Subject: KF40 centring rings with a built-in screen

Hello,

We build pumping lines with KF40 flanges. Chips, wafer fragments and dropped screws keep reaching our pumps and gauges. We need a centring ring with its seal and a particle screen across the bore, to replace the plain ring in any joint. We would take about 3,000 a year.

It must fit our existing flanges and clamps (ISO 2861). The flange recess is 41.2 mm in diameter and 2.5 mm deep, with its edge broken by 0.2 mm. The sealing face runs out to 55 mm. Our clamps need the two flange faces to stop 3.9 mm apart. The ring has to drop into the recess by hand, and the seal must not bulge past the flange rim.

The screen should hold back grains of 0.7 mm and larger, yet leave at least 4.5 cm² open to the gas. It will clog now and then. It must then stay in place and whole with a full atmosphere across it, from either side. Nothing from the ring itself may come loose and reach the pump.

The line runs down to 1e-7 mbar. Purging takes it to 1.5 bar absolute, with the same pressure on both sides of the screen. It carries air, nitrogen and argon. It stands indoors, at −5 °C or warmer, and is baked at 150 °C. Each joint must pass a helium leak test at 1e-8 mbar l/s.

Joints are opened often, sometimes overhead, so the ring must handle as one unit with its seal staying on. Our fitters should be able to change a worn seal without tools.

Regards,
Vacuum line assembly

**Design reasoning**

**What the joint and a clogged screen demand**

The flanges fix the outside: two lips for 41.2 mm recesses, a metal stop 3.9 mm thick between the faces, and a seal that stays inside 55 mm. The inside is free, and the hard case there is the clogged screen. With a 35.6 mm bore, one atmosphere gives 0.101 MPa × 995 mm² = 101 N. I design for 105 N, up or down.

The screen also pulls inward on its rim, much harder than it pushes along the axis. I estimate that a wire cloth sags 0.75 to 0.95 mm under this load. At the smaller sag its tension is pR²/4s = 0.101 × 17.8² / (4 × 0.75) = 10.7 N per mm of rim, or about 1.2 kN round the bore. That pull decides how the screen is held.

**Cloth or perforated sheet**

| Option | At the brief's limits | Verdict |
|---|---|---|
| Sheet with 0.7 mm holes | 45% open needs about 1,160 holes a ring, 3.5 million a year | Loses to stock cloth |
| Cloth, 24 × 30 mesh, 0.315 mm wire | 44% open, 4.4 cm² | Too closed |
| Same mesh, 0.2 mm wire | 64% of the wire section, so about a third more stress: roughly 310 MPa | Above yield |
| Same mesh, 0.25 mm wire | 54% open, 5.4 cm²; openings 0.81 × 0.60 mm | Chosen |

The worst wire carries 10.7 N/mm × 1.06 mm pitch = 11.3 N. On 0.049 mm² that is 230 MPa, against about 250 MPa yield for woven 316L wire. That is only 8% below yield, on an estimated sag, so it isn't yet shown to hold.

**Holding the cloth's rim**

| Option | What happens | Verdict |
|---|---|---|
| Clamp the bare cloth between a ledge and a pressed ring | Friction of 0.15 on two faces needs 4 kN of clamping to hold 1.2 kN; the press fit gives about 0.4 kN | Wires pull out |
| Weld the cloth to a ledge in the body | The seam lies deep in a bore and the cut wire ends face the gas | A loose end can reach the pump |
| Weld the cloth to a separate retainer and press that in | The seam is made and inspected in the open, and the cut ends are then shut in | Chosen |

The body has a ledge just above mid-height and a 39 mm counterbore below it. The retainer carries the cloth on its upper end and presses the rim against the ledge. The 38.6 mm disc overlaps the bore by 1.5 mm all round. Of that, 1.2 mm lies flat and the rest is a 0.3 mm radius, on ledge and retainer alike, so that loaded wires don't bend over a sharp edge in either direction.

Pressure from below pushes the cloth onto the ledge. Pressure from above loads the press fit.

**A press fit beside a 1 mm lip**

The retainer is 39.05 mm outside, for an interference of 0.03 to 0.07 mm over 2.9 mm of height. Taking the thin lip's 1.0 mm wall throughout, the nominal contact pressure is 193,000 × 0.025 / 19.5² / (1/1.725 + 1/1.0) = 8 MPa. At friction 0.15 it holds 8 × π × 39 × 2.9 × 0.15 = 430 N. At the least interference that falls to about 255 N, and the cloth's inward pull takes roughly a quarter of it, leaving about 190 N. The load is 105 N, or 121 N if the gas also bears on the retainer's upper end, out to 39 mm.

At 0.07 mm I estimate that the lip, stiffened by the web above it, grows by about 0.04 mm in diameter. Its hoop stress is then 0.04/40 × 193,000 = 190 MPa, close to the 205 MPa yield of 304 and above the roughly 150 MPa that is left at 150 °C.

Both pieces are the same steel for a reason. An aluminium body would outgrow a steel retainer by 6.4e-6 × 130 × 39 = 0.032 mm in the bake, more than the least interference.

**Lips, stop and seal**

The lips are 41 mm outside and 2.05 mm high, so they have 0.2 mm of play in diameter and 0.45 mm at the recess floor. Their 0.2 mm root radius reaches 41.4 mm, inside the flange's broken edge at 41.6 mm. The web is 3.9 mm thick and 44 mm outside, so the flanges meet metal and the clamp cannot overtighten the seal.

A stock 42 × 5 O-ring sits on a 43.2 mm root, stretched 2.9%. That thins the cord to 4.94 mm, and the stop squeezes it by (4.94 − 3.9)/4.94 = 21%. I estimate that it spreads to 54.2 mm when cold. At 150 °C the rubber swells by about 6%, or 0.3 mm a side, and a cord at its upper limit of 5.13 mm adds 0.26 mm a side: 55.3 mm, past the rim. The inch cord of 5.33 mm has 2.6 mm² more section, which would add 0.67 mm a side and pass the flange rim.

The seat is concave, 0.4 mm deep with the cord's own 2.5 mm radius. Its rims and the ring's tension keep the seal on when the joint is opened overhead, and it still rolls off by hand.

At 1.5 bar the cord is pushed outward by only 0.05 MPa × 3.9 mm = 0.2 N per mm. Its grip between the flanges should hold that, so I leave out an outer support ring, which would have 0.4 mm of radial room.

**Pieces, materials and processes**

| Piece | Material | Process | What it asks of the shape |
|---|---|---|---|
| Ring body | Stainless 304 | Turned from hollow bar, tumbled, passivated | Fitting diameters in one chucking; only the upper face and the mouth in a second; no undercut in the bore |
| Retainer | Stainless 304 | Turned from tube and parted off in one chucking, tumbled, passivated | A flat land for the weld |
| Screen | Stainless 316L | Bought as a punched disc | Flat and round, never formed |
| O-ring | FKM | Bought, 42 × 5 | A stock size |

At 3,000 a year, turning in batches needs no dedicated tooling and gives the ±0.01 mm that the fit asks for. FKM takes the 150 °C bake, where nitrile would harden. There is no glue, grease or plating to give off gas, and the open weave vents the corner behind the cloth.

**Assembly, with the weld in the open**

1. Stand the retainer with its land up and centre the cloth on it.
2. Weld the rim with overlapping resistance spots. Inspect and passivate the seam.
3. Warm the body to 200 °C. Its counterbore opens by 39 × 17e-6 × 180 = 0.12 mm, more than the greatest interference, so dry stainless does not gall.
4. Press the body on until the ledge meets the cloth. The retainer ends 0.2 mm inside the lower face, so a rim left 0.1 mm thicker by the weld still stays inside.
5. When it is cold, stretch the O-ring over the web's edge into its seat.

**Check against the brief**

| Target | Verdict |
|---|---|
| Enters a 41.2 mm recess by hand | Met: 41 mm lips; about 0.16 mm of play at the lower lip after pressing |
| Flange faces 3.9 mm apart | Met: 3.9 mm web |
| Seal inside 55 mm | Missed at the worst: about 54.2 mm estimated cold, but 55.3 mm in the bake with the thickest cord; the seat must go about 0.3 mm deeper |
| Holds back 0.7 mm grains | Met: openings are 0.60 mm on the narrow side |
| 4.5 cm² open | Met: 5.4 cm² |
| One atmosphere across a clogged screen, either way | To be tested: the fit holds by calculation when cold; the wires are too near yield to call; the seam needs push-out samples |
| Nothing comes loose | Cut ends are shut in; seam to be tested as above |
| 1e-7 mbar, and helium leak of 1e-8 mbar l/s | To be tested on sample joints |
| 1.5 bar absolute | To be tested |
| −5 °C to a 150 °C bake, and the listed gases | Cold and gases met: FKM seals down to about −15 °C; the bake needs the deeper seat |
| One unit, seal changed without tools | Met |
| 3,000 a year | Met by batch turning |

**Weak spots, accepted or open**

- A thin flake wider than 0.7 mm can slip through edge-on, because an opening measures 1.0 mm across its diagonal. Whether your wafer fragments allow that is still to be asked.
- The wires work near yield. One atmosphere across a clogged screen may already leave the cloth slightly dished. If samples show that, the wire must go up to 0.28 mm, which still leaves 4.9 cm² open.
- The lower lip is highly stressed at the greatest interference and yields in the bake. It still keeps about 150 of its 190 MPa, and so more grip than a fit at the least interference, where the stress is only about 80 MPa.
- Without an outer support the seal suits vacuum and slight overpressure only.
- A torn screen means a new ring: the ledge covers the retainer's upper end, so no tool can press it out.

design.py (build123d, millimetres) builds the pieces and their assembly, and ends with product, the parts list, where each made piece names the folder of its shop programs. Its other words: joins: how the copies of a body hold; order: each copy with the way it comes from, and how far; part_of: the larger machine; yearly: how many are made in a year; spec: the ratings, loads, sizes and flows of such a product.

FILE: design.py
"""KF40 centering ring with a wire screen."""
from math import radians, tan

from build123d import *


# Ring body; lips and web mate with two KF40 flanges, ISO 2861 (recess 41.2 x 2.5)
HEIGHT = 8
LIP_D = 41
WEB_T = 3.9
WEB_D = 44
MOUTH_D = 36.6
MOUTH_DEPTH = 2.7  # down to the ledge over the screen
BORE = 35.6  # through the ledge and the retainer
CHAMFER = 0.2
WEB_CHAMFER = 0.1
ROOT_R = 0.2
BEND_R = 0.3  # both edges that the loaded cloth bends over
SEAT_D = 43.2  # root of the O-ring's concave seat
COUNTERBORE = 39  # open to the lower face, takes the screen and the retainer

# O-ring, the stock KF40 seal; squeezed 21% when the flanges stop on the web
CORD = 5
ORING_BORE = 42  # free size, stretched 2.9% on its seat

# Screen: wire cloth, 24 x 30 wires an inch; clogged, it bears one atmosphere either way
WARP_PITCH = 25.4 / 24
WEFT_PITCH = 25.4 / 30
CLOTH_WIRE = 0.25
CLOTH_T = 0.4  # the welded rim, set down from two wires; the whole disc is drawn so
WEAVE_ANGLE = -9
SCREEN_D = 38.6  # its cut edge is shut in between the ledge and the retainer

# Retainer: a turned band that carries the screen and holds its rim against the ledge
RETAINER_H = 3.6  # ends inside the lower face, however far the weld sets the cloth down
INTERFERENCE = 0.05  # 0.03 to 0.07 in the counterbore
LEAD_IN = 0.5
LEAD_ANGLE = 15

MID_Z = HEIGHT / 2
LIP_H = (HEIGHT - WEB_T) / 2
ORING_R = (SEAT_D + CORD) / 2
LEDGE_Z = HEIGHT - MOUTH_DEPTH
SHOULDER_Z = MID_Z + CLOTH_T / 2
RETAINER_D = COUNTERBORE + INTERFERENCE
LAND_D = RETAINER_D - 2 * LEAD_IN * tan(radians(LEAD_ANGLE))
RETAINER_Z = SHOULDER_Z - CLOTH_T - RETAINER_H


def rims(builder, d, *heights):
    """The circular edges of diameter d at those heights."""
    circles = builder.edges().filter_by(GeomType.CIRCLE)
    return [e for e in circles for z in heights if abs(2 * e.radius - d) < 0.01 and abs(e.arc_center.Z - z) < 0.01]


def make_ring_body():
    with BuildPart() as body:
        with Locations((0, 0, MID_Z)):
            Cylinder(LIP_D / 2, HEIGHT)  # lips
            Cylinder(WEB_D / 2, WEB_T)  # web, the flanges' metal stop
            Torus(ORING_R, CORD / 2, mode=Mode.SUBTRACT)  # O-ring seat
        with Locations((0, 0, HEIGHT)):
            CounterBoreHole(BORE / 2, MOUTH_D / 2, MOUTH_DEPTH)
        with BuildSketch():  # screen seat
            Circle(COUNTERBORE / 2)
        extrude(amount=SHOULDER_Z, mode=Mode.SUBTRACT)
        fillet(rims(body, LIP_D, LIP_H, HEIGHT - LIP_H) + rims(body, COUNTERBORE, SHOULDER_Z), ROOT_R)
        fillet(rims(body, MOUTH_D, LEDGE_Z) + rims(body, BORE, LEDGE_Z), ROOT_R)
        fillet(rims(body, BORE, SHOULDER_Z), BEND_R)
        chamfer(rims(body, LIP_D, 0, HEIGHT) + rims(body, MOUTH_D, HEIGHT) + rims(body, COUNTERBORE, 0), CHAMFER)
        chamfer(rims(body, WEB_D, LIP_H, HEIGHT - LIP_H), WEB_CHAMFER)
    return body.part


def make_screen():
    lift = (CLOTH_T - CLOTH_WIRE) / 2
    with BuildPart() as screen:  # plain weave, its wires drawn without their crimp
        for plane, pitch, z in ((Plane.XZ, WARP_PITCH, lift), (Plane.YZ, WEFT_PITCH, -lift)):
            with BuildPart():  # one set of wires, trimmed to the disc
                with BuildSketch(plane), Locations((0, z)), GridLocations(pitch, 0, int(SCREEN_D / pitch), 1):
                    Circle(CLOTH_WIRE / 2)
                extrude(amount=SCREEN_D, both=True)
                Cylinder(SCREEN_D / 2, HEIGHT, mode=Mode.INTERSECT)
    return screen.part


def make_retainer():
    with BuildPart() as retainer:
        with BuildSketch(Plane.XZ):  # its upper end is the land for the screen's weld
            Polygon((BORE / 2, 0), (RETAINER_D / 2, 0), (RETAINER_D / 2, RETAINER_H - LEAD_IN),
                    (LAND_D / 2, RETAINER_H), (BORE / 2, RETAINER_H), align=None)
        revolve(axis=Axis.Z)
        fillet(rims(retainer, BORE, RETAINER_H), BEND_R)
        chamfer(rims(retainer, BORE, 0) + rims(retainer, RETAINER_D, 0), CHAMFER)
    return retainer.part


def make_o_ring():
    with BuildPart() as o_ring:  # as stretched on its seat, with the cord at its free size
        Torus(ORING_R, CORD / 2)
    return o_ring.part


if __name__ == "__main__":
    assembly = Compound(children=[
        Location((0, 0, 0)) * make_ring_body(),  # Ring body-1
        Location((0, 0, MID_Z), WEAVE_ANGLE) * make_screen(),  # Screen-1
        Location((0, 0, RETAINER_Z)) * make_retainer(),  # Retainer-1
        Location((0, 0, MID_Z)) * make_o_ring(),  # O-ring-1
    ])

product = {
    "name": "KF40 centering ring with wire screen",
    "yearly": 3000,
    "part_of": "KF40 vacuum line",
    "pieces": {
        "Ring body": {"folder": "ring_body", "material": "stainless steel 304", "finish": "stainless"},
        "Retainer": {"folder": "retainer", "material": "stainless steel 304", "finish": "stainless"},
        "Screen": {"bought": f"woven wire mesh disc {SCREEN_D}, 24 x 30 mesh, wire {CLOTH_WIRE}", "material": "stainless steel 316L",
                   "finish": "stainless", "grams": 1},
        "O-ring": {"bought": f"ORING {ORING_BORE}x{CORD}", "material": "rubber FKM", "finish": "black rubber"},
    },
    "joins": [
        ["Screen-1", "Retainer-1", "weld"],  # overlapping resistance spots all round; the electrode presses the cloth on the open land
        ["Retainer-1", "Ring body-1", "press"],
    ],
    "order": [
        {"put": ["Retainer-1"]},
        {"put": ["Screen-1"], "from": [0, 0, 1], "travel": HEIGHT},  # laid on flat and welded; the seam is inspected and passivated in the open
        {"put": ["Ring body-1"], "from": [0, 0, 1], "travel": HEIGHT},  # warmed to 200 C against galling, and pressed on until the ledge meets the cloth
        {"put": ["O-ring-1"], "from": [0, 0, 1], "travel": HEIGHT},  # stretched over the web, once that is cold
    ],
    "spec": {
        "size": [SEAT_D + 2 * CORD, SEAT_D + 2 * CORD, HEIGHT],
        "grams": 28,
        "mates": [["Ring body-1", "KF40 ring", [0, 0, HEIGHT - LIP_H], [0, 0, 1]],
                  ["Ring body-1", "KF40 ring", [0, 0, LIP_H], [0, 0, -1]]],
        "vacuum": ["Ring body-1", "Screen-1", "Retainer-1", "O-ring-1"],  # of the O-ring only its inner side
        "wetted": ["Ring body-1", "Screen-1", "Retainer-1", "O-ring-1"],
        "meets": ["air", "N2", "Ar"],
        "mbar": 1e-7,
        "bar": 1.5,  # absolute
        "bake_c": 150,
        "range_c": [-5, 150],
        "flows": [{"of": "air", "in": [0, 0, HEIGHT - 1], "out": [0, 0, 1]}],
        "loads": [{"on": "Screen-1", "newtons": 105, "way": [0, 0, way]} for way in (-1, 1)],  # one atmosphere across a clogged screen
    },
}
